Subject: Palletizing robot arms for our sack lines

We run end-of-line palletizing at feed mills and cement works under contract. The machines stay ours, and so do the repair bills. Sacks are still stacked by hand at many sites, and we want to replace that with a floor-standing palletizing robot arm, complete with gripper and controls. We need 400 a year, at about €48,000 each.

The arm must carry 160 kg at its tool face, gripper included. A trip is three 23 kg sacks, each 380 mm wide and 500 mm long, or two 45 kg sacks of the same width. We need 1,500 of the small sacks an hour. Pallets measure 1,219 x 1,016 mm, stand with their centres 2,200 mm from the turning axis, and are stacked to 1,800 mm. The arm also fetches the empty pallets. Our fences and conveyors are laid out for a reach of 3,143 mm.

The robot and its controls may take up 1,200 x 1,200 mm of floor and weigh 2,300 kg at most. Site trucks have forks of 120 x 45 mm that open to 1,000 mm overall. Each cell has 400 V three-phase with 10 kW to spare, and air at 6 bar. Other grippers of ours must fit, so the tool face is ISO 9409-1-125-6-M10.

The air is full of flour and cement dust, so we ask for IP54. A power cut must not drop the arm or the sacks. The stop button must cut the drives even with one fault in the circuit. Our own fitters must be able to change any motor without taking the arm down.

The maker is a machine builder with its own foundry. It will not pay for hard dies at this volume, and its laser stops at 25 mm steel.

**Design reasoning**

**What the sacks ask of the arm**

1,500 sacks an hour in threes is 500 trips, or 7.2 s each. Two 45 kg sacks leave 70 kg for the gripper. The worst static case is 160 kg at full reach, the worst case for turning is the same load swung round, and the stack sets the shoulder's height.

I put the shoulder 390 mm ahead of the turning axis (J1) and 1,720 mm up, with a lower arm of 1,220 mm, a forearm of 1,300 mm and the tool axis 260 mm beyond the wrist. Two rows of sacks put the tool at radii of 1,950 and 2,450 mm. With the suction face anywhere from 250 to 2,000 mm high, the lower arm leans 2° to 76° and the elbow angle stays between 62° and 106°. The ranges are -44° to 100° and 27° to 163.3°; at 163° the reach would fall 0.7 mm short.

**Keeping the sacks level without a motor at the wrist**

The tool must hang level. A pitch drive at the wrist would do it, but each kilogram there costs the shoulder 9.81 x 2.49 = 24 N m. A 25 kg drive would take 610 N m, and I end up with about 300 to spare. So two parallelograms do the levelling. A link runs from a fixed post on the turret to a triangle at the elbow, and a rod runs from there to a horn on the wrist. The lower one is still 15.7° from folding flat at 100° of lean, with a lever of 599 x sin 15.7° = 162 mm.

The four small pivots are alike: a flanged pin and two 32008 taper roller bearings, with a nipple in the cap. The seal lips face outward, so spent grease leaves and dust stays out. Triangle and wrist turn on larger 32016 pairs.

**The shoulder's torque**

The payload alone asks 160 x 9.81 x 2.49 = 3,900 N m of J2, the shoulder. With the arms I estimate 10,200. A 7 kW motor of 53 N m through 183:1 gives 53 x 183 x 0.8 = 7,760 N m, and the reducer is rated at 7,000.

A larger drive costs money on every robot. A counterweight 0.5 m behind the shoulder would need about 650 kg for the missing 3,200 N m, which breaks the mass limit. I use three nested springs in a closed case, pulling on a pin 110 mm from the axis. At full reach they give 32 kN x 0.11 m = 3,500 N m, and with the arm upright almost nothing, as the pull then passes close to the axis. That leaves the drive about 6,700 N m.

The elbow drive (J3) could sit at the shoulder and work through a crank and rod. That would take some 103 kg off the elbow, or 103 x 9.81 x 1.22 = 1,230 N m. It would also add a crank, a rod and their bearings to maintain, so J3 stays at the elbow. Its 5.5 kW motor gives 30 x 208 x 0.8 = 4,990 N m through a reducer rated at 4,400. I estimate 4,300 at most with the forearm level.

**Turning, and the way for the cables**

J1 has the shoulder's motor and 152:1. The reducer limits it to 4,900 N m rated and 12,000 peak. With about 2,000 kg m² swinging, peak torque gives 6 rad/s², so a 110° swing at 130°/s takes 1.2 s. Two swings, four vertical moves averaging some 0.7 s and a second for gripping and release make 6.2 s.

The tool axis (J4) needs little: tool and sacks come to under 30 kg m², against 1,200 N m peak.

Cables looped outside would snag and collect dust. J1 and J3 have hollow reducers with a tube of 80 mm bore through them. J4 turns 540°, so a rotary union with slip rings carries air and signals across it. J1 and J3 share pinion, centre gear, bearing and tube, which keeps the spares shelf short.

**Iron near the base, aluminium beyond the elbow**

Sand casting suits 400 a year without hard dies. It asks for 1.5 to 2° of draft on most faces, 4 mm of stock on most machined ones, and core holes that are plugged later. Turret, post and lower arm are ductile iron, because a kilogram halfway up the lower arm costs J2 only 6 N m. Forearm, wrist, triangle and link are A356 aluminium.

The forearm's ten M16 output screws bear on 40 mm washers, which raise the bearing area under each from 212 to 1,016 mm². The forearm starts above the elbow axis, so the elbow can fold. Inside the lower arm's hub, a pad of metal keeps a way open from a riser to the reducer's seat while the casting freezes.

Pivot pins and stub shafts are turned from 42CrMo4, and gears are hobbed, case-hardened and ground. The elbow cover is 3 mm ABS, vacuum formed over a simple male tool.

**A pedestal that holds the controls**

A cast pedestal would need a large pattern and leave little room inside. I weld a frame of tube with 8 mm walls, and the cabinet stands between its 120 x 120 mm legs. Two tubes under the deck are the fork pockets, 144 x 64 mm inside and 820 mm between centres.

The deck is 25 mm plate, faced to 23 under the J1 housing. Tapped for M20, it would strip at about 20 x 45 x 216 = 194 kN, well before a class 12.9 screw breaks at 299. A 40 mm deck is beyond the laser and adds 77 kg. So eight M20 screws go through into flange nuts.

**Holding sacks and pallets**

Claws need room beside every sack, and here there are 35 mm between neighbours. Suction from above needs none. Three cast hoods stand at 415 mm pitch, each with its own ejector. Each foam skirt encloses 0.071 m², so 0.1 bar of vacuum holds 710 N against 441 N for a 45 kg sack. But a swing at 6 rad/s² and 2.45 m pulls that sack sideways with 45 x 14.7 = 660 N and, on reaching 130°/s, outward with 45 x 12.6 = 570 N. Together that is 870 N and would shed it. Vacuum must rise and swings become softer and slower, all set by slip tests with a factor of 2. The vacuum valves are open without current. Four swinging hooks take the empty pallet, and their toes lie level when the hooks lean on the ends of its 1,219 mm length.

**Stopping**

Two channels each hold a relay, and both relays lie ahead of two contactors in series and of the brakes. One stuck relay or welded contactor still leaves the other to cut the drives. Reset is refused until all four have opened.

**Assembly and service**

The order is pedestal, J1 housing and reducer, turret, lower arm with both its reducers, forearm, wrist, then the linkage. Tool, controller and harness follow. The balancer is pinned last with the arm upright, two jack screws bringing its rod to length; covers and door close the job.

Each motor comes off by four screws, J3's once the elbow cover is off. Its brake goes with it, so for J2 and J3 the arm must be propped first. The J1 motor has 67 mm above the cabinet and needs 64 to leave its seat, but more to pass under the frame's tubes. So the cabinet slides out first, with its mains cable, plugs and braking resistor off and the clamp on its roof open.

**Check against the brief**

- Payload, 160 kg with the tool: J2 needs 6,700 of 7,000 N m and J3 4,300 of 4,400, both by estimate, so not yet shown; to be worked out from the pieces' masses and load-tested.
- Sacks: the tool weighs 66 kg, so two 45 kg sacks make 156 kg. Weight met, grip missed in a full swing. Grip on dusty paper is to be tested.
- Reach: 390 + 2,493.3 + 260 = 3,143.3 mm at the elbow's 163.3° limit. Met.
- Rate: 6.2 s estimated against 7.2; to be tested, with motor heating and softer, slower swings.
- Stack and pallet places: met at both rows, top and bottom, with 24° of lean and 35° of elbow to spare.
- Empty pallets: the hooks fit the 1,219 mm length; lifting is to be tested. Their valve has one coil, so a power cut can fold them and drop the pallet; it needs a two-coil valve that stays where it is.
- Floor: 1,060 x 1,060 mm over the feet, of 1,200 x 1,200. Met as drawn; room for the air reserve is to be checked.
- Mass: 2,006 kg specified; my sum of the pieces runs 3% higher, to 2,066 of 2,300. Met.
- Forks: met, 940 mm over their outsides of 1,000, and 120 x 45 mm goes into 144 x 64.
- Supply: a 10 kVA transformer at 400 V; the draw in full duty is to be tested.
- Air: ejectors and hooks work from 6 bar; flow with all three heads sucking is to be tested.
- Tool face: met, with six M10 on 125 mm, an 80 mm pilot and a 10 mm pin.
- IP54: missed at the elbow fan's plug, and at the braking resistor outside the cabinet, whose case is slotted; the rest is to be tested. The resistor must give way to a closed IP54 one, large enough not to set flour dust smouldering. The elbow cover's back plate has open air slots, so the motor inside must keep the dust out itself; like the other three, it is specified to IP65. The elbow fan's plug in there is an open one, and must become a sealed one.
- Power cut: the brakes must hold 6,700 / 183 = 37 N m at J2's motor and 4,300 / 208 = 21 at J3's, and their ratings are still to be specified. Vacuum lasts while air does; to be tested. Missed if the compressor stops too, as the sacks then fall: the heads need an air reserve behind a non-return valve, sized from the ejectors' draw and the time unloading takes. It must stand on the floor, as the tool has only 4 kg to spare.
- Stop with one fault: met by the circuit, to be proved on the machine.
- Motor change: met, with the arm propped, and for J1 with the cabinet out.
- Volume and tooling: no hard dies, and no laser-cut plate over 25 mm. Met.
- Price: not costed, so €48,000 isn't shown; pieces, bought units and labour must be summed before release. The balancer in place of a larger drive, the shared motor and gears, the sand castings and the welded frame serve it.

Three weak spots stay open. The middle spring works close to its fatigue limit, at a stress range of about 400 MPa over the full travel. Its life must be worked out for the real strokes; if it falls short, the balancer needs a longer spring and case. The hard stops are sized for drive torque, not for a crash at full speed, so the controller must brake first. As a controller can fail, they must be resized to stop the rated load at full speed. The elbow's opening travel has no buffer at all, and needs one sized the same way.

Not yet in the model that follows, and holding up release: grip, air reserve, resistor, fan plug, hook valve, brake ratings, the middle spring's life, hard stops, elbow buffer and costing.

design.py (build123d, millimetres) builds the pieces and their assembly, and ends with product, the parts list, where each made piece names the folder of its shop programs. Part 1 of 5:

FILE: design.py
"""Four-axis palletizing robot, 160 kg at 3143 mm, on a frame pedestal, with a three-head vacuum tool."""

import functools
import math
from types import SimpleNamespace as Sizes

from build123d import *


# ---------------------------------------------------------------- linkage
# The arm is laid out in its side plane: X aft of J1, Y up from the floor, Z to the robot's left.
HEADING, LEAN, DIP = 40, 24, 45
SHOULDER = (-390, 1720)
LOWER_ARM, FOREARM = 1220, 1300
WRIST_OUT, FLANGE_DROP = 260, 160
HORN, REAR = (-410, 260), (540, 260)  # levelling corners, from wrist and shoulder, and both from the elbow
LEAN_RANGE, ELBOW_RANGE = (-44, 100), (27, 163.3)

# ---------------------------------------------------------------- shop practice
DRAFT, STOCK, LEAD_IN, TOOLING = 1.5, 4, 1, 8.5
PITCH = {3: 0.5, 4: 0.7, 5: 0.8, 6: 1, 8: 1.25, 10: 1.5, 12: 1.75, 16: 2, 20: 2.5}
CLEAR = {3: 3.4, 4: 4.5, 5: 5.5, 6: 6.6, 8: 9, 10: 11, 12: 13.5, 16: 17.5, 20: 22, 24: 26}  # ISO 273 medium
SINK = {5: 10, 6: 11, 8: 15, 10: 18, 12: 20, 16: 26, 20: 36}  # DIN 974-1
PORT_THREAD = (10, 1)  # of DIN 71412 nipples and DIN 906 plugs

# ---------------------------------------------------------------- pedestal
PEDESTAL_W, PEDESTAL_H = 900, 1270
LEG, TUBE_WALL = 120, 8
BEAM_H, FORK_W = 80, 160
DECK_W, DECK_T, DECK_HOLE = 1000, 25, 560
DECK_SEAT = 23  # what is left under the J1 housing once the welded frame is faced
FOOT_W, FOOT_T, ANCHOR_OUT = 240, 25, 98
GUSSET = (120, 220)
LUG = Sizes(x=244, out=70, t=15, hole=28)

# ---------------------------------------------------------------- motors: z = 0 is the flange face, the shaft points to +z
BIG_FRAME = dict(square=174, corner=230, spigot=114.3, spigot_h=8, pcd=200, screw=12, flange=18, shaft=35, shaft_end=51, key=(10, 8, 28), end_screw=8, cap=150)
MAIN_MOTOR = Sizes(**BIG_FRAME, stator=255, brake=70, encoder=78, socket=225, plug=40)
ELBOW_MOTOR = Sizes(**BIG_FRAME, stator=164, brake=44, encoder=40, socket=50, plug=23)
WRIST_MOTOR = Sizes(square=130, corner=166, spigot=110, spigot_h=8, pcd=145, screw=8, flange=16, shaft=24, shaft_end=44, key=(8, 7, 22), end_screw=8, cap=112,
                    stator=118, brake=42, encoder=62, socket=65, plug=23)

# ---------------------------------------------------------------- drives: z runs from the motor's face into the joint
MAIN_GEARS = Sizes(offset=165, module=2.5, pinion=26, wheel=106, wall=18, tap=15, start=29, end=51, back=66, screw=8, pcd=146, sleeve=130, collar=165,
                   bearing=(100, 125, 13), seal=(95, 115, 12), tube_bore=80, tube_spigot=110, tube_flange=150, tube_pcd=130, tube_screw=6, tube_end=187)
WRIST_GEARS = Sizes(offset=110, module=2, pinion=34, wheel=76, wall=16, tap=16, start=27, end=44, back=60, screw=6, pcd=84, sleeve=68, collar=100,
                    bearing=(50, 65, 7), seal=(48, 62, 8), tube_bore=38, tube_spigot=56, tube_flange=86, tube_pcd=72, tube_screw=5, tube_end=150)
J1 = Sizes(gears=MAIN_GEARS, motor=MAIN_MOTOR, ratio=37.3, body=460, flange=520, pcd=490, screws=24, screw=12, seat=95, flange_t=25, case_end=145,
           carrier=390, face_ring=140, out=160, out_pcd=300, out_screws=12, out_screw=16, grip=30)
J3 = Sizes(gears=MAIN_GEARS, motor=ELBOW_MOTOR, ratio=51, body=360, flange=410, pcd=385, screws=16, screw=12, seat=95, flange_t=25, case_end=157,
           carrier=316, face_ring=J1.face_ring, out=172, out_pcd=264, out_screws=10, out_screw=16, grip=80)
J4 = Sizes(gears=WRIST_GEARS, motor=WRIST_MOTOR, ratio=32.5, body=182, flange=222, pcd=204, screws=8, screw=10, seat=92, flange_t=18, case_end=129,
           carrier=150, face_ring=68, out=139, out_pcd=104, out_screws=6, out_screw=10, grip=45)
J2 = Sizes(motor=MAIN_MOTOR, ratio=183, body=328, flange=395, pcd=354, screws=24, screw=12, seat=115, flange_t=30, case=(52, 174),
           carrier=304, face_ring=224, out=40, end=170, out_pcd=270, out_screws=16, out_screw=16)
DOWEL, BIG_DOWEL = (10, 24), (16, 32)
DOWEL_ROOM = 1  # the cheek's dowel stops short of the floor of its hole in the J2 carrier
J3_WASHER = (40, 17, 6)  # DIN 7349: it spreads a screw's preload over the aluminium, at 120 MPa
UNION = Sizes(d=60, high=130, flange_t=6, stem=36, hexagon=30, socket=(155, 173), air=(-58, -84), plug=-116)  # carries air and signals across J4
PILOT_DEPTH, BACKLASH = 8, 0.15
GROOVE = Sizes(cord=3, deep=2.5, wide=4, on_tube=10)  # for O-rings, 17% squeeze
SLIP, EASY, TIGHT = 0.04, 0.2, 0.02  # play of a spigot, play in a milled bore, and oversize of a driven pin, all on the shaft

J1_FACE, J1_MOTOR_ANGLE = 1240, 285
BASE = Sizes(flange=680, flange_t=28, ring=544, belly=540, pcd=625, screws=8, screw=20, phase=22.5)
BASE_NUT = Sizes(across=30, high=20, flange=42.8, rim=3, cone=20)  # ISO 4161, under the deck and behind the frame's tubes
# A dog under the table swings a lever on the deck against one of two posts, 5 degrees past either end of J1's full turn.
DOG = Sizes(r=318, d=44, long=38, screw=20, seat=1394, places=(0, -45, 45, -90, 90))  # further dogs shorten the range
STOPPER = Sizes(r=440, block=(110, 250, 80), middle=-18, lever=(140, 50, 25), pivot=25, recess=(40, 1), screw=20, post=(40, 80), post_in=54, post_at=70, swing=34)
TABLE = Sizes(d=710, under=1392, top=1432)
J2_FACE, CHEEK_R = -90, 215
HUB_R, ARM_FACE, HEAD_R = 196, 350, 215
HUB_FACE = J2_FACE + J2.seat
HEAD_FACE = ARM_FACE - J3.seat
HUB_COVER = Sizes(d=356, t=3, pcd=316, screws=6, opening=284, plug=100)
WRIST_TOP, WRIST_BOTTOM, WRIST_R, J4_MOTOR_ANGLE = 55, -130, 150, 35
TOOL_FACE = Sizes(d=160, pcd=125, screws=6, screw=10, pilot=80, phase=15)  # ISO 9409-1-125-6-M10

# Rows of the lofted beams: x along, y from and to, z from and to, corner radius.
LOWER_ROWS = [(70, -150, 150, 165, 342, 28), (260, -114, 114, 163, 344, 28), (560, -102, 104, 152, 344, 28), (850, -108, 114, 112, 344, 28),
              (1010, -114, 118, 98, 344, 28), (1120, -120, 120, 98, 344, 28)]
LOWER_WALL = 14
FEED_PAD = Sizes(r=50, at=(0, HUB_R), top=332)  # inside the hub's wall
FORE_ROWS = [(25, -284, -30, 98, 338, 30), (230, -254, -28, 98, 340, 30), (420, -220, -12, 116, 340, 30), (700, -166, 24, 150, 340, 30),
             (1000, -108, 72, 162, 340, 30), (1200, -84, 116, 164, 340, 30), (1295, -82, 122, 164, 340, 30)]
FORE_WALL = 14
PORT, ARM_PORTS, FORE_PORTS = 100, [(340, 0, 162), (645, 0, 146)], [(560, -95, 138), (900, -36, 160)]  # core holes in the right flanks
FORE_HEAD = Sizes(x=15, y=-75, r=220, far=92, near=345)
FORE_TIP = Sizes(y=20, r=108, far=160, near=345)
HULL_ROWS = [(-615, 1478, 1528, -70, 250, 14), (-500, 1458, 1520, -110, 272, 18), (-400, 1440, 1516, -150, 285, 24), (-290, 1412, 1518, -205, 300, 28),
             (-150, 1406, 1520, -300, 318, 24), (0, 1406, 1495, -335, 335, 20), (130, 1402, 1452, -312, 312, 12)]
TUB_ROWS = [(-480, 1484, 1580, -70, 240, 16), (-400, 1467, 1580, -124, 260, 16), (-290, 1440, 1580, -168, 268, 16), (-150, 1435, 1580, -260, 284, 14), (0, 1435, 1580, -307, 311, 12), (150, 1435, 1580, -292, 292, 10)]
CHEEK_ROWS = [(1428, 184, 300, -150, 16, 50), (1500, 184, 490, -112, 16, 46), (1570, 184, 556, -84, 16, 36), (1710, 186, 594, -78, 16, 30)]
TURRET_WALL = 22
HORN_ROWS = [(10, 250, 400, -110, 128, 60), (70, 262, 418, -90, 124, 52), (140, 306, 440, -44, 80, 36), (195, 344, 452, -12, 30, 10), (255, 366, 456, -10, 28, 9)]
BAY_ROWS = [(59, 200, 384, -68, 96, 40), (100, 200, 398, -46, 82, 34), (140, 220, 412, -20, 54, 18), (172, 240, 420, -3, 22, 2.5)]
BRIDGE_ROWS = [(-250, -118, 60, -132, 136, 22), (-170, -108, 64, -108, 150, 14), (-105, -96, 65, -62, 128, 14), (-60, -88, 72, -44, 60, 14), (-10, -84, 82, -44, 58, 14)]

# Outlines of the ribbed castings: x, y, corner radius.
TRIANGLE_OUTLINE = [(-10, -105, 120), (260, 0, 300), (608, 238, 45), (558, 322, 45), (60, 185, 320), (-200, 215, 300), (-426, 328, 45), (-480, 236, 45), (-280, -20, 200)]
TRIANGLE_POCKETS = [[(125, -10, 20), (240, 40, 60), (470, 225, 12), (90, 145, 20)], [(-125, -30, 20), (-110, 150, 20), (-255, 150, 16), (-345, 130, 12), (-255, 20, 40)]]
LINK_OUTLINE = [(0, 66, 40), (-66, -5, 40), (115, -216, 70), (1140, -206, 70), (1280, -15, 40), (1222, 66, 40), (1085, -98, 90), (215, -98, 120)]  # its bow clears the cheek while the chin's buffer gives
LINK_POCKETS = [[(135, -188, 20), (1100, -180, 20), (1085, -126, 20), (150, -126, 20)]]
POST_OUTLINE = [(92, 1437, 6), (248, 1437, 6), (238, 1890, 200), (184, 2028, 45), (110, 2028, 45), (78, 1880, 200)]
POST_POCKETS = [[(120, 1495, 20), (218, 1495, 20), (208, 1880, 20), (110, 1880, 20)]]
POST_FOOT = Sizes(x=170, long=180, wide=150, t=30, pitch=(120, 108), screw=16, dowels=[(0, -56), (0, 56)])

# ---------------------------------------------------------------- passive pivots: z runs from the eye's inner face toward its cap
PIVOT_GAP, CAP_NIP = 4, 0.2  # a cap stands off its eye, so that it clamps the cups
CAP_CORD, CAP_LEAD = 1.5, 2  # the cap's O-ring lies in the eye's chamfer
# The seals' lips face outward, so that spent grease leaves under them and dust stays out
# Shoulders are those of the bearings' abutment tables: at the cup's front face, where the cage stands out, and at its back.
SMALL = Sizes(bearing=(40, 68, 19), seal=(50, 62, 8), cup=14.5, shoulders=(65, 60), floor=13, spacer=10, width=62, eye=112, cap=108, cap_h=14, cap_pcd=90, cap_screws=4,
              nut=(58, 9), pitch=1.5, flange=92, flange_t=10, pcd=72, screws=6, screw=8, boss=60)
LARGE = Sizes(bearing=(80, 125, 29), seal=(95, 115, 12), cup=22, shoulders=(120, 113), floor=21, spacer=38, width=115, eye=184, cap=172, cap_h=24, cap_pcd=152, cap_screws=6,
              nut=(105, 15), pitch=2, flange=150, flange_t=22, pcd=122, screws=6, screw=12, bore=45)
STUB_FACE = 69
EYE_NEAR = STUB_FACE - PIVOT_GAP
EYE_FAR = EYE_NEAR - LARGE.width
BOSS_FAR = -20
BOSS_NEAR = BOSS_FAR + SMALL.boss
BOSS_R, MEMBER_T = 56, 42
LINK_NEAR = BOSS_FAR - PIVOT_GAP
LINK_FAR = LINK_NEAR - SMALL.width
LINK_Z = (LINK_NEAR + LINK_FAR) / 2
POST_NEAR = LINK_FAR - PIVOT_GAP
POST_Z = POST_NEAR - SMALL.boss / 2
ROD = Sizes(d=48.3, wall=4, socket=46)
MAST = Sizes(t=10, screws=[(-305, 212), (-275, 192)], eye=(-418, 472), outline=[(-330, 185, 12), (-245, 165, 12), (-290, 290, 60), (-392, 505, 14), (-450, 500, 14), (-405, 345, 30), (-340, 305, 50)])

# ---------------------------------------------------------------- balancer: z runs from the rear pin toward the arm
BALANCER = Sizes(anchor=(360, 1650), z=160, crank=110, d=273, bore=240, pilot=245, rear=62, floor=78, lug=25, mouth=485, lid_t=20, pcd=258, screws=12,
                 rod=40, spigot=35, thread=33, bush=(44, 25), wiper=(50, 7), seat_t=20, fitted=365, preload=132, step=4, jacks=180)
SPRINGS = [Sizes(wire=25, d=235, coils=6.5), Sizes(wire=20, d=177, coils=8.5), Sizes(wire=15, d=131, coils=11.5)]  # nested: 144 N/mm, 17 to 37 kN, 3850 N m at most
GUIDE_RING = (BALANCER.bore, BALANCER.bore - 3, 9.7)
ROD_END = Sizes(eye=89, wide=33, shank=47, long=97, thread=46, clamp=(80, 30, 24))  # ISO 8132, size 40
CLEVIS = Sizes(gap=56, lug=28, pin=40, shank=50, pin_long=109, sleeve=10, flange=80, flange_t=8, pcd=66, screws=3, ball=(40, 62, 22, 40))
BRACKET_FOOT = Sizes(x=208, t=58, rows=(-44, 0, 44), wide=76, screw=16, middle=21, dowels=[(-44, 0), (44, 0)])
BRACKET_OUTLINE = [(138, 1428, 4), (318, 1428, 4), (408, 1560, 100), (406, 1696, 45), (314, 1696, 45), (306, 1494, 16), (138, 1494, 4)]
BUFFER = Sizes(d=60, h=36, screw=12)
# The lower arm meets a buffer half a degree past either end of its range: its front face on the chin, and a rib on an ear of the cheek.
SHOULDER_BUFFER = Sizes(d=80, h=25, screw=12)
CHIN_PAD = Sizes(x=-545, top=1539, z=210, end=254, wide=96, deep=44)
# Ear and rib are laid out along the lower arm, at its full backward lean.
EAR = Sizes(x=250, y=3, z=64, wide=92, tip=15, ends=(-64, 108), heel=[(184, -119, 7), (168, -119, 7), (200, -62, 120)])
STOP_RIB = Sizes(at=(229, 45), long=114, t=38, root=170, end=28)

# ---------------------------------------------------------------- elbow cover, about the elbow, x along the lower arm
COVER = Sizes(r=200, tail=425, tail_w=98, high=256, wall=3, rim=18, draft=3, edge=42, plate_t=6, fan=88, grille=104)

# ---------------------------------------------------------------- controller
CABINET = Sizes(x=(-170, 310), wide=560, z=(105, 770), t=2, end_t=4, lip=25)  # low enough for the J1 motor to drop out of its seat
MAINS_GLAND = Sizes(at=(-150, 170), thread=32, cable=17.5)  # y and z in the back wall
BASE_PLUG = Sizes(at={"power": (-110, 320), "signal": (-190, 320)}, window=(36, 112, 3), pitch=(32, 130), flange=(43, 140), long=120, socket=27, hood=76, ears=57, ear_t=10)  # size 24 B
CELL_SOCKETS = {"pendant": (70, 250), "cell": (15, 250), "network": (-40, 220)}  # x and z in the wall on the hinges' side
CELL_THREAD = 25
WRIST_GLAND = (40, 24)
PANEL = Sizes(y=-72, z=585, wide=360, high=350, t=8)
BOARD = Sizes(long=180, wide=150, t=1.6, pitch=(170, 140), at=(-13, 62), high=10, fuses=((-78, -34), (-78, -18), (-78, -2), (-78, 14)))
# Units on the panel: place on it, then width, height and depth.
PANEL_UNITS = {"Power supply": ([(-140, 85)], (60, 125, 110)), "Processor unit": ([(125, 65)], (80, 170, 130)),
               "Contactor": ([(-45, -110), (35, -110)], (45, 85, 90)), "Battery box": ([(128, -110)], (80, 80, 70))}
AMPLIFIER = Sizes(x=110, z=580, size=(340, 320, 150), pitch=(300, 280))
TRANSFORMER = Sizes(at=(20, 136), size=(360, 180, 300), pitch=(240, 206))
RESISTOR = Sizes(z=450, size=(250, 520, 160), pitch=(200, 544), bushing=(98, 65), hole=50)  # outside, on the amplifier's wall
DOOR_PARTS = {"breaker": (-160, 110), "stop": (-80, 270), "fan": (-30, -185), "outlet": (110, 185), "latch": (235, 0), "earth": (-220, -270)}
FAN = Sizes(square=180, deep=38, window=223, frame=250, louvre=8, mat=20)
GASKET = Sizes(wide=10, t=3, gap=2, edge=2, sill=16)
DOOR_HINGE = Sizes(t=10, long=60, leaf=58, screws=49, pitch=36, apart=480, opens=90)

# ---------------------------------------------------------------- vacuum tool: z = 0 is the robot's flange
COLUMN = Sizes(d=100, bore=54, long=170, flange_t=16, pcd=80, screws=6)
HUB_PLATE = (220, 405, 40)
PROFILE = Sizes(w=45, h=90, long=1080, y=180, slot=10, lip=6, room=(20, 6.5))  # 45 series, slot 10
BEAM_TOP = -COLUMN.long - HUB_PLATE[2]
BEAM_BOTTOM = BEAM_TOP - PROFILE.h
HEAD_PITCH, HEAD_BAR, STANDOFF = 415, (80, 15), (30, 45)
HOOD = Sizes(w=236, long=420, high=70, wall=8, corner=60, posts=220, ejector=72, port=(-72, -35), skirt=20, rim=16)
SHELF = Sizes(x=(-205, 315), wide=180, t=6, posts=(170, 130))
HOOK = Sizes(x=570, y=140, long=380, toe=75, undercut=10, wide=36, t=10, folded=32, shaft=30, journal=20, socket=17)
HOOK_PLATE = Sizes(t=12, hole=25, screws=(-85, 45), pcd=64)


# ================================================================ geometry
def sin(angle):
    return math.sin(math.radians(angle))


def cos(angle):
    return math.cos(math.radians(angle))


def tan(angle):
    return math.tan(math.radians(angle))


def polar(r, angle, about=(0, 0)):
    return about[0] + r * cos(angle), about[1] + r * sin(angle)


def plus(a, b):
    return a[0] + b[0], a[1] + b[1]


def bearing_of(a, b):
    return math.degrees(math.atan2(b[1] - a[1], b[0] - a[0]))


def circle_of(pcd, count, phase=None):
    """A bolt circle that straddles its x axis, unless a phase is given."""
    return [polar(pcd / 2, (180 / count if phase is None else phase) + k * 360 / count) for k in range(count)]


def grid_of(dx, dy, about=(0, 0)):
    return [(about[0] + i * dx / 2, about[1] + j * dy / 2) for i, j in ((-1, -1), (1, -1), (1, 1), (-1, 1))]


WAYS = {"+X": (1, 0, 0), "-X": (-1, 0, 0), "+Y": (0, 1, 0), "-Y": (0, -1, 0), "+Z": (0, 0, 1), "-Z": (0, 0, -1)}
CENTRE = [(0, 0)]
ABOVE, BELOW = (Align.CENTER, Align.CENTER, Align.MIN), (Align.CENTER, Align.CENTER, Align.MAX)


def facing(way, x=0, y=0, z=0):
    """The plane of a face at x, y, z that looks that way."""
    return Plane((x, y, z), (0, 1, 0) if way[1] == "X" else (1, 0, 0), WAYS[way])


def ahead(frame, z=0, x=0, y=0):
    return Plane(frame.from_local_coords((x, y, z)), frame.x_dir, frame.z_dir)


def back(frame, z=0, x=0, y=0):
    return Plane(frame.from_local_coords((x, y, z)), frame.x_dir, -frame.z_dir)


def outline(corners):
    """A closed wire through corners (x, y), each rounded if it has a third number."""
    spots, ends = [Vector(*c[:2]) for c in corners], []
    for k, corner in enumerate(corners):
        here = spots[k]
        if len(corner) < 3 or not corner[2]:
            ends.append((here, None, here))
            continue
        a, b = (spots[k - 1] - here).normalized(), (spots[(k + 1) % len(spots)] - here).normalized()
        half = a.get_angle(b) / 2
        leg = corner[2] / tan(half)
        ends.append((here + a * leg, here + (a + b).normalized() * (corner[2] / sin(half) - corner[2]), here + b * leg))
    edges = []
    for (start, middle, end), following in zip(ends, ends[1:] + ends[:1]):
        if middle is not None:
            edges.append(Edge.make_three_point_arc(start, middle, end))
        if (following[0] - end).length > 1e-6:
            edges.append(Edge.make_line(end, following[0]))
    return Wire(edges)


def spun(profile, on=Plane.XY):
    """A solid of revolution through (r, z) corners."""
    return on * Solid.revolve(Plane.XZ * Face(outline(profile)), 360, Axis.Z)


def barrel(r, z0, z1, parting, edge=6, at=(0, 0)):
    """A cast boss along Z, drafted both ways from the parting."""
    waist = [(r, parting)] if z0 < parting < z1 else []
    low, high = ((r - abs(z - parting) * tan(DRAFT), z, 0 if z == parting else edge) for z in (z0, z1))
    return spun([(0, z0), low, *waist, high, (0, z1)], facing("+Z", *at))


def cast_hole(d, z0, z1, parting, at=(0, 0)):
    """The hole that the sand leaves for a bore of d."""
    r = d / 2 - STOCK
    return spun([(0, z0 - 6), (r + 1.5, z0 - 6), (r, parting), (r + 1.5, z1 + 6), (0, z1 + 6)], facing("+Z", *at))


def drafted(corners, z0, z1, edge=0, draft=DRAFT):
    """An outline drawn from z0 to z1 with draft, its far edge rounded."""
    with BuildPart() as block:
        extrude(Pos(0, 0, z0) * Face(outline(corners)), abs(z1 - z0), dir=(0, 0, math.copysign(1, z1 - z0)))
        sides = [f for f in block.faces() if abs(f.normal_at().Z) < 0.5]
        add(block.part.solid().draft(sides, facing("+Z" if z1 > z0 else "-Z", z=z0), draft), mode=Mode.REPLACE)
        if edge:
            fillet(block.faces().sort_by(Axis.Z)[-1 if z1 > z0 else 0].edges(), edge)
    return block.part


def slab(corners, parting, thick, edge=8, pockets=(), web=16, draft=DRAFT):
    """A flat cast member; pockets from both sides leave a web and a rim."""
    with BuildPart() as member:
        for side in (-1, 1):
            z = parting + side * thick / 2
            add(drafted(corners, parting, z, edge, draft))
            for pocket in pockets:
                add(drafted(pocket, z + side, parting + side * web / 2, 6, 8), mode=Mode.SUBTRACT)
    return member.part


def even(rows, count=14):
    """Rows at even steps, on curves that pass through the given ones and never overshoot them."""
    steps = [b[0] - a[0] for a, b in zip(rows, rows[1:])]
    rates = [[(v - u) / h for u, v in zip(a, b)] for a, b, h in zip(rows, rows[1:], steps)]
    slopes = [rates[0], *([2 * p * q / (p + q) if p * q > 0 else 0 for p, q in zip(a, b)] for a, b in zip(rates, rates[1:])), rates[-1]]
    out = []
    for i in range(count):
        s, k = i * sum(steps) / (count - 1), 0
        while k < len(steps) - 1 and s > steps[k]:
            s, k = s - steps[k], k + 1
        t, h = s / steps[k], steps[k]
        out.append([(1 + 2 * t) * (1 - t) ** 2 * a + t * (1 - t) ** 2 * h * p + t * t * (3 - 2 * t) * b + t * t * (t - 1) * h * q
                    for a, b, p, q in zip(rows[k], rows[k + 1], slopes[k], slopes[k + 1])])
    return out


def beam(rows, parting, wall=0, on=Plane.XY, draft=2):
    """A round-cornered beam lofted along X, its flanks drafted from the parting; with wall, the room inside it."""
    sections = []
    for x, y0, y1, z0, z1, r in even(rows):
        y0, y1, z0, z1, r = y0 + wall, y1 - wall, z0 + wall, z1 - wall, r - wall
        low, high = (parting - z0) * tan(draft), (z1 - parting) * tan(draft)
        top = min(r, 0.8 * (z1 - parting)) if draft else r
        corners = [(y1, parting), (y1 - high, z1, top), (y0 + high, z1, top), (y0, parting), (y0 + low, z0, r), (y1 - low, z0, r)]
        corners = [c for c in corners if draft or len(c) == 3]
        sections.append(on * (facing("+X", x) * outline(corners)))
    return Solid.make_loft(sections)


UPRIGHT = Plane((0, 0, 0), (0, 1, 0), (0, 0, 1))  # a beam that runs up Y; its y points forward


# ================================================================ machined features
FEATURES = []


def piece(make):
    """Builds a piece once, and keeps the list of its machined features with it."""
    @functools.cache
    @functools.wraps(make)
    def built(*sizes):
        FEATURES.clear()
        part = make(*sizes)
        part.features = list(FEATURES)
        return part
    return built


def sunk(kind, on, spots, profile, **sizes):
    FEATURES.append(Sizes(kind=kind, on=on, spots=spots, **sizes))
    tool = spun([(0, profile[0][1]), *profile, (0, profile[-1][1])])
    add([ahead(on, 0, *spot) * tool for spot in spots], mode=Mode.SUBTRACT)


def faced(on, d, high=STOCK + 1, spots=CENTRE):
    """Takes off what stands above a face, within a circle."""
    sunk("face", on, spots, [(d / 2, high), (d / 2, 0)], d=d, high=high)


def ledged(on, start, end, high):
    """Takes off the stock to the left of a line, from this plane up."""
    FEATURES.append(Sizes(kind="ledge", on=on, spots=[start, end], high=high))
    lane = Pos(*start) * Rot(0, 0, bearing_of(start, end)) * Face(outline([(x, y, 10) for x, y in grid_of(math.dist(start, end) + 20, 20, (math.dist(start, end) / 2, 10))]))
    add(on * Solid.extrude(lane, (0, 0, high)), mode=Mode.SUBTRACT)


def bored(on, *steps, lead=LEAD_IN):
    """A stepped bore, (diameter, depth) from wide to narrow, with a lead-in at each step; a third number is the step's own lead-in."""
    profile, top, steps = [], 0, [(*step, lead)[:3] for step in steps]
    for d, depth, size in steps:
        profile += [(d / 2 + size, -top)] * bool(size) + [(d / 2, -top - size), (d / 2, -depth)]
        top = depth
    sunk("bore", on, CENTRE, profile, steps=steps)


def drilled(on, spots, d, depth):
    sunk("drill", on, spots, [(d / 2, 0), (d / 2, -depth)], d=d, depth=depth)


def spot_faced(on, spots, d, high):
    sunk("sink", on, spots, [(d / 2, high), (d / 2, 0)], d=d, high=high)


def counterbored(on, spots, screw, grip, high):
    """Clearance holes for cap screws whose heads bear on this plane, sunk by high."""
    spot_faced(on, spots, SINK[screw], high)
    drilled(on, spots, CLEAR[screw], grip)


def tapped(on, spots, screw, depth, through=False, pitch=None):
    pitch = pitch or PITCH[screw]
    core, deeper = round(screw - pitch + 0.01, 1), depth + math.ceil(2.5 * pitch)
    pilot = [] if through else [(core / 2, -depth), (core / 2, -deeper)]
    sunk("tap", on, spots, [(screw / 2, 0), (screw / 2, -depth), *pilot], d=screw, pitch=pitch, core=core, depth=depth, deeper=deeper, through=through)


def ported(on, spots, depth, through=True):
    """A fine thread for a nipple, plug or fitting."""
    tapped(on, spots, PORT_THREAD[0], depth, through, PORT_THREAD[1])


def tooling_holes(on, spots, depth):
    """The piece is screwed down through these while it is milled"""
    sunk("tooling", on, spots, [(TOOLING / 2, 0), (TOOLING / 2, -depth)], d=TOOLING, depth=depth)


def reamed(on, spots, d, depth):
    sunk("ream", on, spots, [(d / 2 + 0.5, 0), (d / 2, -0.5), (d / 2, -depth - 2)], d=d, depth=depth)


def turned(outside, inside=(), lead=LEAD_IN):
    """A turned blank along Z: steps (diameter, from, to) outside and inside, every outer corner chamfered."""
    corners = [(d / 2, z) for d, *ends in outside for z in ends]
    corners += [(d / 2, z) for d, *ends in inside for z in ends][::-1] or [(0, outside[-1][2]), (0, outside[0][1])]
    profile = []
    for before, here, after in zip(corners[-1:] + corners, corners, corners[1:] + corners[:1]):
        a, b = Vector(*before) - Vector(*here), Vector(*after) - Vector(*here)
        size = min(lead, 0.4 * a.length, 0.4 * b.length)
        if here[0] and a.cross(b).Z < 0 and size >= 0.2:
            profile += [tuple(round(v, 3) for v in tuple(Vector(*here) + way.normalized() * round(size, 1))[:2]) for way in (a, b)]
        else:
            profile.append(here)
    FEATURES.append(Sizes(kind="turn", profile=profile))
    revolve(Plane.XZ * Face(outline(profile)), Axis.Z)


def threads_of(part):
    """The tapped holes of a bought unit."""
    return [{"male": False, "d": f.d, "pitch": f.pitch, "from": list(f.on.from_local_coords((*spot, 0))), "to": list(f.on.from_local_coords((*spot, -f.depth)))}
            for f in part.features if f.kind == "tap" for spot in f.spots]


def pinion_room(gears):
    return gears.module * (gears.pinion + 2) + 6


def gear_chamber(drive, frame):
    """The seats of a hollow drive: motor and cable tube from outside, the reducer's case from inside."""
    gears, motor = drive.gears, drive.motor
    bored(ahead(frame, drive.seat), (drive.body, drive.seat - gears.back + 2))
    tapped(ahead(frame, drive.seat), circle_of(drive.pcd, drive.screws), drive.screw, 2 * drive.screw - 1)
    bored(back(frame, 0, gears.offset), (motor.spigot, motor.spigot_h + 1), (pinion_room(gears), gears.back + 1))
    tapped(back(frame, 0, gears.offset), circle_of(motor.pcd, 4), motor.screw, gears.tap)
    bored(back(frame), (gears.tube_spigot, gears.wall + 2))
    tapped(back(frame), circle_of(gears.tube_pcd, 4), gears.tube_screw, gears.wall - 7)


def motor_bosses(drive, frame):
    """They keep the motor's two inner screw holes out of the grease."""
    gears, top = drive.gears, drive.gears.start - 2
    return [spun([(0, 10), (16, 10), (16, top), (0, top)], ahead(frame, 0, gears.offset + x, y)) for x, y in circle_of(drive.motor.pcd, 4)[1:3]]


def dowel_spot(drive):
    return [(-drive.out_pcd / 2, 0)]


def output_seat(drive, frame):
    """Where a link sits on a hollow reducer's output: pilot, seat of the tube's seal, and dowel."""
    gears = drive.gears
    bored(back(frame, drive.out - PILOT_DEPTH), (drive.carrier, PILOT_DEPTH), (gears.seal[1], PILOT_DEPTH + gears.seal[2]))
    reamed(back(frame, drive.out), dowel_spot(drive), DOWEL[0], DOWEL[1] / 2 + 1)


# ================================================================ where the joints lie
ELBOW = polar(LOWER_ARM, 90 + LEAN, SHOULDER)
WRIST = polar(FOREARM, 180 + DIP, ELBOW)
CRANK = polar(BALANCER.crank, round(bearing_of(SHOULDER, BALANCER.anchor)) - 90)  # on the lower arm: no moment when it stands upright
CRANK_PIN = polar(BALANCER.crank, round(bearing_of(SHOULDER, BALANCER.anchor)) + LEAN, SHOULDER)
BALANCER_LENGTH = math.dist(BALANCER.anchor, CRANK_PIN)

J1_IN_TURRET = Plane((0, J1_FACE, 0), (-1, 0, 0), (0, 1, 0))
J2_IN_TURRET = facing("+Z", *SHOULDER, J2_FACE)
J3_IN_ARM = Plane((LOWER_ARM, 0, ARM_FACE), (-1, 0, 0), (0, 0, -1))
J3_IN_FOREARM = facing("-Z", z=ARM_FACE)
J4_IN_WRIST = Plane((-WRIST_OUT, WRIST_TOP, 0), (cos(J4_MOTOR_ANGLE), 0, sin(J4_MOTOR_ANGLE)), (0, -1, 0))
POST_SEAT = facing("+Y", POST_FOOT.x, TABLE.top, POST_Z)
BRACKET_SEAT = facing("+Y", BRACKET_FOOT.x, TABLE.top, BALANCER.z)
BRACKET_SCREWS = [(x, side * BRACKET_FOOT.wide / 2) for x in BRACKET_FOOT.rows for side in (-1, 1)]
DOG_SEAT, DOG_SPOTS = facing("-Y", y=DOG.seat), [polar(DOG.r, 180 + angle) for angle in DOG.places]
BASE_SCREWS, BASE_DOWELS = circle_of(BASE.pcd, BASE.screws, BASE.phase), circle_of(BASE.pcd, 2, 0)
LEANT_BACK = Pos(*SHOULDER) * Rot(0, 0, 90 + LEAN_RANGE[0])
CHIN_BUFFER = facing("+Y", CHIN_PAD.x, CHIN_PAD.top, CHIN_PAD.z)
EAR_BUFFER = Plane(LEANT_BACK * Pos(EAR.x, EAR.y - EAR.z * tan(DRAFT), EAR.z) * Rot(DRAFT - 90, 0, 0))
SHOULDER_BUFFERS = [CHIN_BUFFER, EAR_BUFFER]
ARM_BUFFER = Plane((930, 120, 185), (1, 0, 0), (0, cos(DRAFT), -sin(DRAFT)))
CONDUIT_EXIT = 120  # degrees from aft toward the left
TURRET_CLAMP = Plane((225 * cos(CONDUIT_EXIT), TABLE.top, 225 * sin(CONDUIT_EXIT)), (cos(CONDUIT_EXIT), 0, sin(CONDUIT_EXIT)), (0, 1, 0))
TUB_SADDLE = Plane((0, TABLE.top, -195), (0, 0, -1), (0, 1, 0))
ARM_CLAMPS = [facing("+Z", x, 0, ARM_FACE) for x in (540, 750)]
CONDUIT_CLAMP = Sizes(bore=47, long=30, wide=86, high=66, grip=59, pitch=66, screw=6)  # DIN 3015-1, group 6
PLATE_SCREWS = [(0, -150), (150, 0), (0, 150), (-340, -50), (-340, 50)]
CABINET_SCREWS = grid_of(340, 200, (70, -110))
TOOL_SCREWS, TOOL_DOWEL = circle_of(TOOL_FACE.pcd, TOOL_FACE.screws, 0), [polar(TOOL_FACE.pcd / 2, 90)]
BOARD_SCREWS = [(i * BOARD.pitch[0] / 2, j * BOARD.pitch[1] / 2) for i in (-1, 0, 1) for j in (-1, 1)]


def grooved(d, floor, z0, z1, middle, wide):
    """The steps of a turned length with a groove in it."""
    return [(d, z0, middle - wide / 2), (floor, middle - wide / 2, middle + wide / 2), (d, middle + wide / 2, z1)]


def clamp_screws(clamp):
    return [(0, -clamp.pitch / 2), (0, clamp.pitch / 2)]


# ================================================================ castings
@functools.cache
def j1_housing_outside():
    deck = PEDESTAL_H - J1_FACE
    top = J1.seat + STOCK
    with BuildPart() as housing:
        add(spun([(0, -STOCK), (BASE.belly / 2 - 2, -STOCK, 5), (BASE.belly / 2, deck - STOCK), (BASE.flange / 2, deck - STOCK),
                  (BASE.flange / 2 - 1, deck + BASE.flange_t + 2, 6), (BASE.ring / 2, deck + BASE.flange_t + 2, 6), (BASE.ring / 2 - 2, top, 5), (0, top)]))
    return housing.part


def j1_housing_room():
    room = spun([(0, J1.gears.wall), (J1.body / 2 - STOCK - 3, J1.gears.wall, 8), (J1.body / 2 - STOCK, J1.seat + STOCK), (0, J1.seat + STOCK)])
    return room - motor_bosses(J1, Plane.XY)


@piece
def make_j1_housing():
    deck = PEDESTAL_H - J1_FACE
    with BuildPart() as housing:
        add(j1_housing_outside())
        add(j1_housing_room(), mode=Mode.SUBTRACT)
        tooling_holes(facing("-Z", z=-STOCK), GREASE["J1"], J1.gears.wall + STOCK)
        faced(facing("-Z", J1.gears.offset), J1.motor.corner + 10)
        faced(facing("-Z"), J1.gears.tube_flange + 10)
        FEATURES.append(Sizes(kind="collar", on=facing("-Z", z=deck), spots=CENTRE, d=BASE.flange + 10, inner=BASE.belly + 2, high=STOCK + 1))
        add(spun([(BASE.belly / 2 + 1, 0), (BASE.flange, 0), (BASE.flange, deck), (BASE.belly / 2 + 1, deck)]), mode=Mode.SUBTRACT)
        faced(facing("+Z", z=J1.seat), BASE.ring + 10)
        gear_chamber(J1, Plane.XY)
        counterbored(facing("+Z", z=deck + BASE.flange_t), circle_of(BASE.pcd, BASE.screws, BASE.phase - J1_MOTOR_ANGLE), BASE.screw, BASE.flange_t, 4)
        reamed(facing("-Z", z=deck), circle_of(BASE.pcd, len(BASE_DOWELS), J1_MOTOR_ANGLE), BIG_DOWEL[0], BIG_DOWEL[1] / 2 + 1)
        ported(facing("-Z", z=-STOCK), GREASE["J1"], J1.gears.wall + STOCK)
    return housing.part


GREASE = {"J1": [(0, -190), (0, 190)], "J2": [(0, -102), (0, 102)], "J3": [(-20, -105), (-20, 105)], "J4": [(-30, -56), (-30, 56)]}  # drain and fill


@functools.cache
def turret_outside():
    with BuildPart() as turret:
        wedge = slab(grid_of(TABLE.d + 20, TABLE.top - TABLE.under + 15.8, (0, (TABLE.top + TABLE.under) / 2 + 2.1)), 0, TABLE.d + 20, 0, draft=1)
        add(spun([(0, TABLE.under - 8), (300, TABLE.under - 8), (TABLE.d / 2, TABLE.under + 3, 6), (TABLE.d / 2, TABLE.top + 2, 5), (310, TABLE.top + 12), (0, TABLE.top + 12)], facing("+Y")) & wedge)
        add(beam(HULL_ROWS, 0) & spun([(0, 1400), (500, 1400), (606, 1485, 30), (606, 1522, 14), (560, 1560), (0, 1560)], facing("+Y")))
        add(beam(CHEEK_ROWS, 0, on=UPRIGHT))
        add(barrel(CHEEK_R, J2_FACE - STOCK, 0, 0, 36, SHOULDER))
        add(barrel(CHEEK_R, 0, HUB_FACE - 5, 0, 6, SHOULDER))
        pad = rounded(CHIN_PAD.wide, CHIN_PAD.deep + 2 * STOCK, 10, (CHIN_PAD.x, CHIN_PAD.top + STOCK - CHIN_PAD.deep / 2))
        add(drafted(pad, 0, CHIN_PAD.end, 3))
        inner, outer = EAR.x - EAR.wide / 2, EAR.x + EAR.wide / 2
        ear = [(inner, EAR.y, 7), (outer, EAR.y, 7), (outer, EAR.y - EAR.tip, 7), *EAR.heel]
        add([LEANT_BACK * drafted(ear, 0, z, 3) for z in EAR.ends])
        add(spun([(0, -6), (52, -6), (51, 5), (29, 6), (27, 50), (0, 50)], J2_IN_TURRET), mode=Mode.SUBTRACT)
    return turret.part


def turret_pocket():
    """Where the J2 reducer lies."""
    return spun([(0, J2.out + PILOT_DEPTH), (J2.flange / 2 + 4, J2.out + PILOT_DEPTH, 8), (J2.flange / 2 + 7, J2.seat), (0, J2.seat)], J2_IN_TURRET)


@functools.cache
def turret_room():
    """The tub that the harness lies in, its notch for the conduit, the way down through J1, and the hollow under the cheek."""
    with BuildPart() as room:
        add(beam(TUB_ROWS, 0, draft=0))
        notch = outline([(-36, 6, 26), (36, 6, 26), (36, 110), (-36, 110)])
        extrude(TURRET_CLAMP * (facing("+X", 30) * Face(notch)), 140, dir=TURRET_CLAMP.x_dir)
        add(spun([(0, TABLE.under - 12), (50, TABLE.under - 12), (50, TABLE.top - 12, 12), (70, TABLE.top + 8), (0, TABLE.top + 8)], facing("+Y")))
        add(beam(CHEEK_ROWS, 0, on=UPRIGHT), mode=Mode.SUBTRACT)
        with BuildSketch(Plane.XY.offset(-66)):
            add(Face(outline([(-170, 1442), (-170, 1640), (-215, 1640), (-404, 1560), (-404, 1478, 10), (-290, 1443, 60)])))
        extrude(amount=66 + 16 - TURRET_WALL, dir=(0, 0, 1))
        with BuildSketch(Plane.XY.offset(-98)):
            add(Face(outline([(-171, 1446), (-171, 1490), (-370, 1490, 6), (-370, 1472, 6), (-290, 1446, 60)])))
        extrude(amount=40, dir=(0, 0, 1))
        add(barrel(CHEEK_R - 1, J2_FACE - STOCK - 1, HUB_FACE - 4, 0, 0, SHOULDER), mode=Mode.SUBTRACT)
    return room.part


TURRET_TOOLING = [(x, y) for x in (-70, 50, 130) for y in (-270, 270)] + [(325, 0), (310, 90), (-135, 230), (-175, -215), (-230, -135), (-275, -70)]


@piece
def make_turret():
    motor_face = back(J2_IN_TURRET)
    with BuildPart() as turret:
        add(turret_outside())
        add([turret_pocket(), turret_room()], mode=Mode.SUBTRACT)
        tooling_holes(facing("+Y", y=TABLE.top + 14), TURRET_TOOLING, 62)
        faced(facing("-Z", 0, TABLE.under + 22, 3 - TABLE.d / 2), 100, 8)  # the sprue stands here
        faced(facing("-Y", y=TABLE.under), J1.body + 30, 7)
        for spot in DOG_SPOTS:
            faced(ahead(DOG_SEAT, 0, *spot), DOG.d + 2, 9)
        tapped(DOG_SEAT, DOG_SPOTS, DOG.screw, 28)
        output_seat(J1, J1_IN_TURRET)
        counterbored(ahead(J1_IN_TURRET, J1.out + J1.grip), circle_of(J1.out_pcd, J1.out_screws), J1.out_screw, J1.grip, 14)
        faced(POST_SEAT, 240, 12)
        faced(facing("+Y", -197, 1504, 292), 240, 10)  # a flat on the rim for the vises
        tapped(POST_SEAT, grid_of(*POST_FOOT.pitch), POST_FOOT.screw, 28)
        reamed(POST_SEAT, POST_FOOT.dowels, DOWEL[0], DOWEL[1] / 2 + 1)
        faced(ahead(BRACKET_SEAT, 0, BRACKET_FOOT.middle), 230, 12)
        tapped(BRACKET_SEAT, BRACKET_SCREWS, BRACKET_FOOT.screw, 28)
        reamed(BRACKET_SEAT, BRACKET_FOOT.dowels, BIG_DOWEL[0], BIG_DOWEL[1] / 2 + 1)
        faced(ahead(TUB_SADDLE, 0, 12), 54, 6)
        tapped(TUB_SADDLE, CENTRE, 6, 14)
        faced(TURRET_CLAMP, 94, 6)
        tapped(TURRET_CLAMP, clamp_screws(CONDUIT_CLAMP), 6, 14)
        faced(CHIN_BUFFER, SHOULDER_BUFFER.d + 4, 6)
        for seat in SHOULDER_BUFFERS:
            tapped(seat, CENTRE, SHOULDER_BUFFER.screw, 18)
        faced(motor_face, J2.out_pcd + 40)
        bored(motor_face, (J2.motor.spigot, J2.motor.spigot_h + 1), (64, J2.out + PILOT_DEPTH))
        tapped(motor_face, circle_of(J2.motor.pcd, 4), J2.motor.screw, 20)
        drilled(motor_face, circle_of(J2.out_pcd, J2.out_screws), CLEAR[J2.out_screw], J2.out)
        ported(motor_face, GREASE["J2"], J2.out)
        bored(ahead(J2_IN_TURRET, J2.out + PILOT_DEPTH), (J2.carrier, PILOT_DEPTH))
        reamed(ahead(J2_IN_TURRET, J2.out), dowel_spot(J2), DOWEL[0], DOWEL[1] / 2 + 1)
    return turret.part


ARM_PARTING = HEAD_FACE - STOCK
ARM_TOOLING = [(x, y) for x, *_ in ARM_PORTS for y in (-24, 24)]
SLOT_NEAR, SLOT_FAR = BALANCER.z + CLEVIS.gap / 2, BALANCER.z - CLEVIS.gap / 2
SLOT_FLOOR, CLEVIS_FACE = HUB_FACE + J2.end - J2.seat + 25, SLOT_NEAR + CLEVIS.lug
PIN_SHOULDER = CLEVIS_FACE - BALANCER.z - CLEVIS.ball[3] / 2


@functools.cache
def lower_arm_outside():
    head, top = (LOWER_ARM, 0), ARM_FACE + STOCK
    with BuildPart() as arm:
        add(beam(LOWER_ROWS, ARM_PARTING))
        add(spun([(0, 90), (HEAD_R + 24, 90), (HEAD_R + 18, ARM_PARTING), (0, ARM_PARTING)], facing("+Z", *head)), mode=Mode.SUBTRACT)  # room for the forearm's hub
        add(barrel(HEAD_R, ARM_PARTING, top, ARM_PARTING, 14, head))
        add(barrel(HUB_R, HUB_FACE - STOCK, ARM_PARTING, ARM_PARTING, 4))
        add(barrel(HUB_R, ARM_PARTING, top, ARM_PARTING, 20))
        add(drafted([(x, y, 24) for x, y in grid_of(190, 190, (LOWER_ARM - J3.gears.offset, 0))], 315, top - 0.5, 3))  # motor pad
        add(barrel(70, 335, top, 335, 3, (LOWER_ARM - 340, 0)))  # pad of the cover's plate
        add([barrel(48, 335, top, 335, 3, (clamp.origin.X, 0)) for clamp in ARM_CLAMPS])
        add(drafted([(x, y, 5) for x, y in grid_of(80, 20, (ARM_BUFFER.origin.X, ARM_BUFFER.origin.Y - 10 + 66 * tan(DRAFT)))], ARM_PARTING, 145, 4))
        add(drafted(rounded(STOP_RIB.long, STOP_RIB.t, 8, STOP_RIB.at), STOP_RIB.root, STOP_RIB.end, 3))
        pocket = HUB_FACE + J2.end - J2.seat + 1
        add(barrel(J2.body / 2 - STOCK, 15, pocket, 15, 6), mode=Mode.SUBTRACT)
    return arm.part


def feed_pad():
    """It keeps the way open from a riser down to the reducer's seat while the hub freezes."""
    return barrel(FEED_PAD.r, SLOT_FLOOR - 1, FEED_PAD.top, FEED_PAD.top, 0, FEED_PAD.at)

@functools.cache
def lower_arm_room():
    with BuildPart() as room:
        add(beam(LOWER_ROWS, ARM_PARTING, LOWER_WALL))
        add(spun([(0, 80), (HEAD_R + 39, 80), (HEAD_R + 33, ARM_PARTING + 14, 10), (HEAD_R + 2, ARM_PARTING + 30), (HEAD_R, 360), (0, 360)], facing("+Z", LOWER_ARM)), mode=Mode.SUBTRACT)
        add(barrel(HUB_R + 2, 80, CLEVIS_FACE + 10, 80, 0), mode=Mode.SUBTRACT)
        lip, web = HUB_COVER.opening / 2, SLOT_NEAR + 20
        add(spun([(0, web), (HUB_R - 24, web, 4), (HUB_R - 24, 320, 8), (lip, 326), (lip, ARM_FACE + 6), (0, ARM_FACE + 6)]))
        add(feed_pad(), mode=Mode.SUBTRACT)
        add(barrel(46, web - 1, CLEVIS_FACE + STOCK, web - 1, 3, CRANK), mode=Mode.SUBTRACT)
        with Locations((*CRANK, ARM_FACE)):
            Cylinder(62, 80)  # lets the spindle down to the balancer's pin
        with Locations(*ARM_PORTS):
            Cylinder(PORT / 2, 80)
    return room.part


@functools.cache
def elbow_chamber():
    seat = J3.body / 2 - STOCK
    return spun([(0, J3.gears.wall), (HEAD_R - 24, J3.gears.wall, 8), (HEAD_R - 24, 52, 8), (seat, 58), (seat, 100), (0, 100)], J3_IN_ARM) - motor_bosses(J3, J3_IN_ARM)


@functools.cache
def lower_arm_slot():
    """Where the balancer's rod swings inside the hub."""
    floor = SLOT_FLOOR
    with BuildPart() as slot:
        add(spun([(0, floor), (HUB_R - 28, floor, 8), (HUB_R - 28, SLOT_NEAR), (0, SLOT_NEAR)]))
        add([barrel(42, floor - 1, SLOT_FAR, floor - 1, 3, CRANK), feed_pad()], mode=Mode.SUBTRACT)
        with BuildSketch(Plane.XY.offset(SLOT_FAR)):
            Polygon((0, 0), *(polar(300, angle) for angle in (-192, -150, -100, -46)), align=None)
        extrude(amount=CLEVIS.gap)
    return slot.part


def clevis_bore(on):
    """The wide step goes on into the far lug, as a seat for the sleeve."""
    faced(on, CLEVIS.flange + 4, STOCK + 1)
    bored(on, (CLEVIS.shank, PIN_SHOULDER + CLEVIS.ball[3] + CLEVIS.sleeve), (CLEVIS.pin, CLEVIS.pin_long + 2))
    tapped(on, circle_of(CLEVIS.pcd, CLEVIS.screws), 6, 15)


@piece
def make_lower_arm():
    hub_face, side = facing("-Z", z=HUB_FACE), facing("+Z", z=ARM_FACE)
    with BuildPart() as arm:
        add(lower_arm_outside())
        add([lower_arm_room(), lower_arm_slot(), elbow_chamber()], mode=Mode.SUBTRACT)
        tooling_holes(side, ARM_TOOLING, 24)
        faced(hub_face, 2 * HUB_R + 10)
        bored(hub_face, (J2.body, J2.end - J2.seat + 5))
        tapped(hub_face, circle_of(J2.pcd, J2.screws), J2.screw, 23)
        faced(ahead(J3_IN_ARM, J3.seat), 2 * HEAD_R + 6)
        faced(side, 2 * HUB_R)
        tapped(side, circle_of(HUB_COVER.pcd, HUB_COVER.screws, 0), 6, 12)
        faced(back(J3_IN_ARM), 2 * HEAD_R)
        faced(back(J3_IN_ARM, 0, 280), 270)
        gear_chamber(J3, J3_IN_ARM)
        ported(back(J3_IN_ARM), GREASE["J3"], J3.gears.wall + 1)
        tapped(ahead(side, 0, LOWER_ARM), PLATE_SCREWS, 6, 12)
        for clamp in ARM_CLAMPS:
            faced(clamp, 104)
            tapped(clamp, clamp_screws(CONDUIT_CLAMP), 6, 13)
        tapped(ARM_BUFFER, CENTRE, BUFFER.screw, 24, through=True)
        clevis_bore(facing("+Z", *CRANK, CLEVIS_FACE))
    return arm.part


FORE_PARTING = HEAD_FACE - 5
FORE_TOOLING = [(x, y + side) for x, y, _ in FORE_PORTS for side in (-26, 26)]


@functools.cache
def forearm_outside():
    head = FORE_HEAD
    with BuildPart() as arm:
        add(beam(FORE_ROWS, FORE_PARTING))
        add(barrel(head.r, head.far, head.near, FORE_PARTING, 34, (head.x, head.y)))
        add(spun([(0, FORE_PARTING), (HEAD_R + 10, FORE_PARTING), (HEAD_R + 14, 360), (0, 360)]), mode=Mode.SUBTRACT)  # room for the lower arm's head
        add(drafted([(0, 0), polar(400, 212), (-400, 300), (232, 300), (232, -36)], 360, FORE_PARTING), mode=Mode.SUBTRACT)
        add(spun([(0, head.far + 4), (168, head.far + 4, 30), (HEAD_R + 5, 160, 40), (HEAD_R + 8, FORE_PARTING), (0, FORE_PARTING)]))
        add(barrel(FORE_TIP.r, FORE_TIP.far, FORE_TIP.near, FORE_PARTING, 30, (FOREARM, FORE_TIP.y)))
        add(barrel(98, STUB_FACE - STOCK, 120, 120, 5))
        add(barrel(96, STUB_FACE - STOCK, FORE_PARTING, FORE_PARTING, 5, (FOREARM, 0)))
        add(barrel(96, FORE_PARTING, 320, FORE_PARTING, 30, (FOREARM, 0)))
        for x in (0, FOREARM):
            add(barrel(LARGE.flange / 2 - STOCK, 60, STUB_FACE + LARGE.flange_t - STOCK, 60, 3, (x, 0)), mode=Mode.SUBTRACT)
    return arm.part


def forearm_pocket():
    """Where the J3 reducer lies."""
    floor = ARM_FACE - J3.out + PILOT_DEPTH
    return spun([(0, floor), (J3.flange / 2 + 3, floor, 8), (J3.flange / 2 + 5, FORE_PARTING + 2), (0, FORE_PARTING + 2)])


@functools.cache
def forearm_room():
    head, plate = FORE_HEAD, ARM_FACE - J3.out - 22
    with BuildPart() as room:
        add(beam(FORE_ROWS, FORE_PARTING, FORE_WALL))
        add(barrel(head.r - FORE_WALL, head.far + FORE_WALL, head.near - FORE_WALL, FORE_PARTING, 20, (head.x, head.y)))
        add(spun([(0, plate), (HEAD_R + 25, plate + 12, 30), (HEAD_R + 29, 360), (0, 360)]), mode=Mode.SUBTRACT)
        add(drafted([(0, 0), polar(400, 222), (-400, 300), (240, 300), (240, -50)], 360, plate + 20), mode=Mode.SUBTRACT)
        add(spun([(0, head.far + 18), (160, head.far + 18, 14), (194, 150, 4), (190, plate + 8), (0, plate - 2)]))
        add(barrel(FORE_TIP.r - FORE_WALL, FORE_TIP.far + FORE_WALL, FORE_TIP.near - FORE_WALL, FORE_PARTING, 16, (FOREARM, FORE_TIP.y)))
        add(barrel(78, STUB_FACE + 55, 200, 200, 10, (FOREARM, 0)))
        add(barrel(84, 100, STUB_FACE + 55, 100, 8), mode=Mode.SUBTRACT)
        add(spun([(0, 106), (32, 106, 6), (46, 126), (0, 126)]))
        add([barrel(22, 100, 190, 100, 0, spot) for spot in circle_of(J3.out_pcd, J3.out_screws)], mode=Mode.SUBTRACT)  # columns for the output's screws
        add(barrel(14, plate - 4, plate + 20, plate - 4, 0, *dowel_spot(J3)), mode=Mode.SUBTRACT)
        add([spun([(0, 140), (50, 140), (50, 205), (0, 205)]), spun([(0, 80), (34, 80), (40, 130), (0, 130)], facing("+Z", FOREARM))])  # the harness's way in and out
        with Locations(*FORE_PORTS):
            Cylinder(PORT / 2, 80)
    return room.part


def stub_seat(on):
    faced(on, 204)
    bored(on, (LARGE.flange, LARGE.flange_t))
    tapped(ahead(on, -LARGE.flange_t), circle_of(LARGE.pcd, LARGE.screws), LARGE.screw, 24)


STUB_SEATS = [Plane((0, 0, STUB_FACE), (cos(36), -sin(36), 0), (0, 0, -1)), facing("-Z", FOREARM, 0, STUB_FACE)]


@piece
def make_forearm():
    washers, screws = ahead(J3_IN_FOREARM, J3.out + J3.grip), circle_of(J3.out_pcd, J3.out_screws)
    with BuildPart() as arm:
        add(forearm_outside())
        add(forearm_pocket(), mode=Mode.SUBTRACT)
        add(forearm_room(), mode=Mode.SUBTRACT)
        tooling_holes(facing("+Z", z=FORE_HEAD.near), FORE_TOOLING, 22)
        tapped(facing("+Z", z=FORE_ROWS[-1][4]), [port[:2] for port in FORE_PORTS], 6, FORE_WALL + 1, through=True)
        output_seat(J3, J3_IN_FOREARM)
        spot_faced(washers, screws, J3_WASHER[0] + 2, 8)
        drilled(washers, screws, CLEAR[J3.out_screw], J3.grip)
        for seat in STUB_SEATS:
            stub_seat(seat)
    return arm.part


def cage_room(pivot):
    return pivot.bearing[2] - pivot.cup + 0.5


def cup_bore(pivot):
    """The seat of both cups, and under it the room for the cage."""
    deep = pivot.width - pivot.floor
    return (pivot.bearing[1], deep, CAP_LEAD), (pivot.shoulders[0], deep + cage_room(pivot), 0)


def bearing_eye(pivot, cap_face):
    """One bore takes both cups, and the cap closes it; the seal goes in from the other side."""
    faced(cap_face, pivot.eye + 6)
    faced(back(cap_face, -pivot.width), pivot.eye + 6)
    bored(cap_face, *cup_bore(pivot))
    bored(back(cap_face, -pivot.width), (pivot.seal[1], pivot.floor + 0.5))
    tapped(cap_face, circle_of(pivot.cap_pcd, pivot.cap_screws), 6, 14)


def pin_boss(flange_face):
    faced(flange_face, 2 * BOSS_R + 6)
    faced(back(flange_face, -SMALL.boss), 2 * BOSS_R + 6)
    bored(flange_face, (SMALL.seal[0], SMALL.boss + 0.5))
    tapped(flange_face, circle_of(SMALL.pcd, SMALL.screws), SMALL.screw, 18)


TRIANGLE_PARTING = (BOSS_NEAR + BOSS_FAR) / 2
MAST_PAD = facing("+Z", -290, 202, TRIANGLE_PARTING + MEMBER_T / 2 + 2)


@functools.cache
def triangle_outside():
    with BuildPart() as triangle:
        add(slab(TRIANGLE_OUTLINE, TRIANGLE_PARTING, MEMBER_T, 10, TRIANGLE_POCKETS))
        add(barrel(LARGE.eye / 2, EYE_FAR - STOCK, EYE_NEAR + STOCK, TRIANGLE_PARTING))
        for corner in (HORN, REAR):
            add(barrel(BOSS_R, BOSS_FAR - STOCK, BOSS_NEAR + STOCK, TRIANGLE_PARTING, 6, corner))
            add(cast_hole(SMALL.seal[0], BOSS_FAR, BOSS_NEAR, TRIANGLE_PARTING, corner), mode=Mode.SUBTRACT)
        add(cast_hole(LARGE.seal[1], EYE_FAR, EYE_NEAR, TRIANGLE_PARTING), mode=Mode.SUBTRACT)
        add(barrel(42, 20, MAST_PAD.origin.Z + STOCK, 20, 3, tuple(MAST_PAD.origin)[:2]))
    return triangle.part


@piece
def make_triangle():
    with BuildPart() as triangle:
        add(triangle_outside())
        tooling_holes(facing("+Z", z=TRIANGLE_PARTING + 8), [(-260, 105), (-150, 30), (150, 40), (340, 165)], 16)
        bearing_eye(LARGE, facing("-Z", z=EYE_FAR))
        for corner in (HORN, REAR):
            pin_boss(facing("+Z", *corner, BOSS_NEAR))
        faced(MAST_PAD, 90)
        tapped(facing("+Z", z=MAST_PAD.origin.Z), MAST.screws, 10, 22)
    return triangle.part


@functools.cache
def rear_link_outside():
    with BuildPart() as link:
        add(slab(LINK_OUTLINE, LINK_Z, MEMBER_T, 10, LINK_POCKETS))
        for x in (0, LOWER_ARM):
            add(barrel(SMALL.eye / 2, LINK_FAR - STOCK, LINK_NEAR + STOCK, LINK_Z, 4, (x, 0)))
            add(cast_hole(SMALL.seal[1], LINK_FAR, LINK_NEAR, LINK_Z, (x, 0)), mode=Mode.SUBTRACT)
    return link.part


@piece
def make_rear_link():
    with BuildPart() as link:
        add(rear_link_outside())
        tooling_holes(facing("+Z", z=LINK_Z + 8), [(x, -155) for x in (190, 620, 1050)], 16)
        bearing_eye(SMALL, facing("+Z", z=LINK_NEAR))
        bearing_eye(SMALL, facing("-Z", LOWER_ARM, 0, LINK_FAR))
    return link.part


def foot(size, z):
    """A cast foot on the turret's table, with stock under it."""
    corners = [(x, y, 4) for x, y in grid_of(size.long, size.t + 9, (size.x, TABLE.top + size.t / 2 - 0.5))]
    return slab(corners, z, size.wide, 0)


@functools.cache
def post_outside():
    with BuildPart() as post:
        add(slab(POST_OUTLINE, POST_Z, 48, 4, POST_POCKETS, 18))
        add(barrel(BOSS_R, POST_NEAR - SMALL.boss - STOCK, POST_NEAR + STOCK, POST_Z, 6, plus(SHOULDER, REAR)))
        add(cast_hole(SMALL.seal[0], POST_NEAR - SMALL.boss, POST_NEAR, POST_Z, plus(SHOULDER, REAR)), mode=Mode.SUBTRACT)
        add(foot(POST_FOOT, POST_Z))
    return post.part


@piece
def make_post():
    with BuildPart() as post:
        add(post_outside())
        tooling_holes(facing("+Z", z=POST_Z + 9), [(145, 1530), (192, 1530), (140, 1690), (188, 1690), (135, 1850), (184, 1850)], 18)
        pin_boss(facing("-Z", *plus(SHOULDER, REAR), POST_NEAR - SMALL.boss))
        heads = [(-x, y) for x, y in circle_of(J1.out_pcd, J1.out_screws)[6:8]]  # two screws of J1 stand under the foot
        sunk("drill", facing("-Y", y=TABLE.top), heads, [(12.5, 0), (12.5, -16), (0.01, -23.5)], d=25, depth=16)
        ends, level = (POST_FOOT.x - POST_FOOT.long / 2, POST_FOOT.x + POST_FOOT.long / 2), TABLE.top + POST_FOOT.t
        ledged(facing("+Z", z=POST_Z - 1), *((x, TABLE.top) for x in ends[::-1]), 78)
        ledged(facing("-Z", z=POST_Z + 1), *((x, -TABLE.top) for x in ends), 78)
        ledged(facing("+Z", z=POST_Z + 38), *((x, level) for x in ends), 40)
        ledged(facing("-Z", z=POST_Z - 38), *((x, -level) for x in ends[::-1]), 40)
        drilled(back(POST_SEAT), grid_of(*POST_FOOT.pitch), CLEAR[POST_FOOT.screw], POST_FOOT.t)
        reamed(back(POST_SEAT), POST_FOOT.dowels, DOWEL[0], DOWEL[1] / 2 + 1)
    return post.part


WRIST_TOOLING = [polar(122, angle) for angle in (-112, -87, -62, 50)]
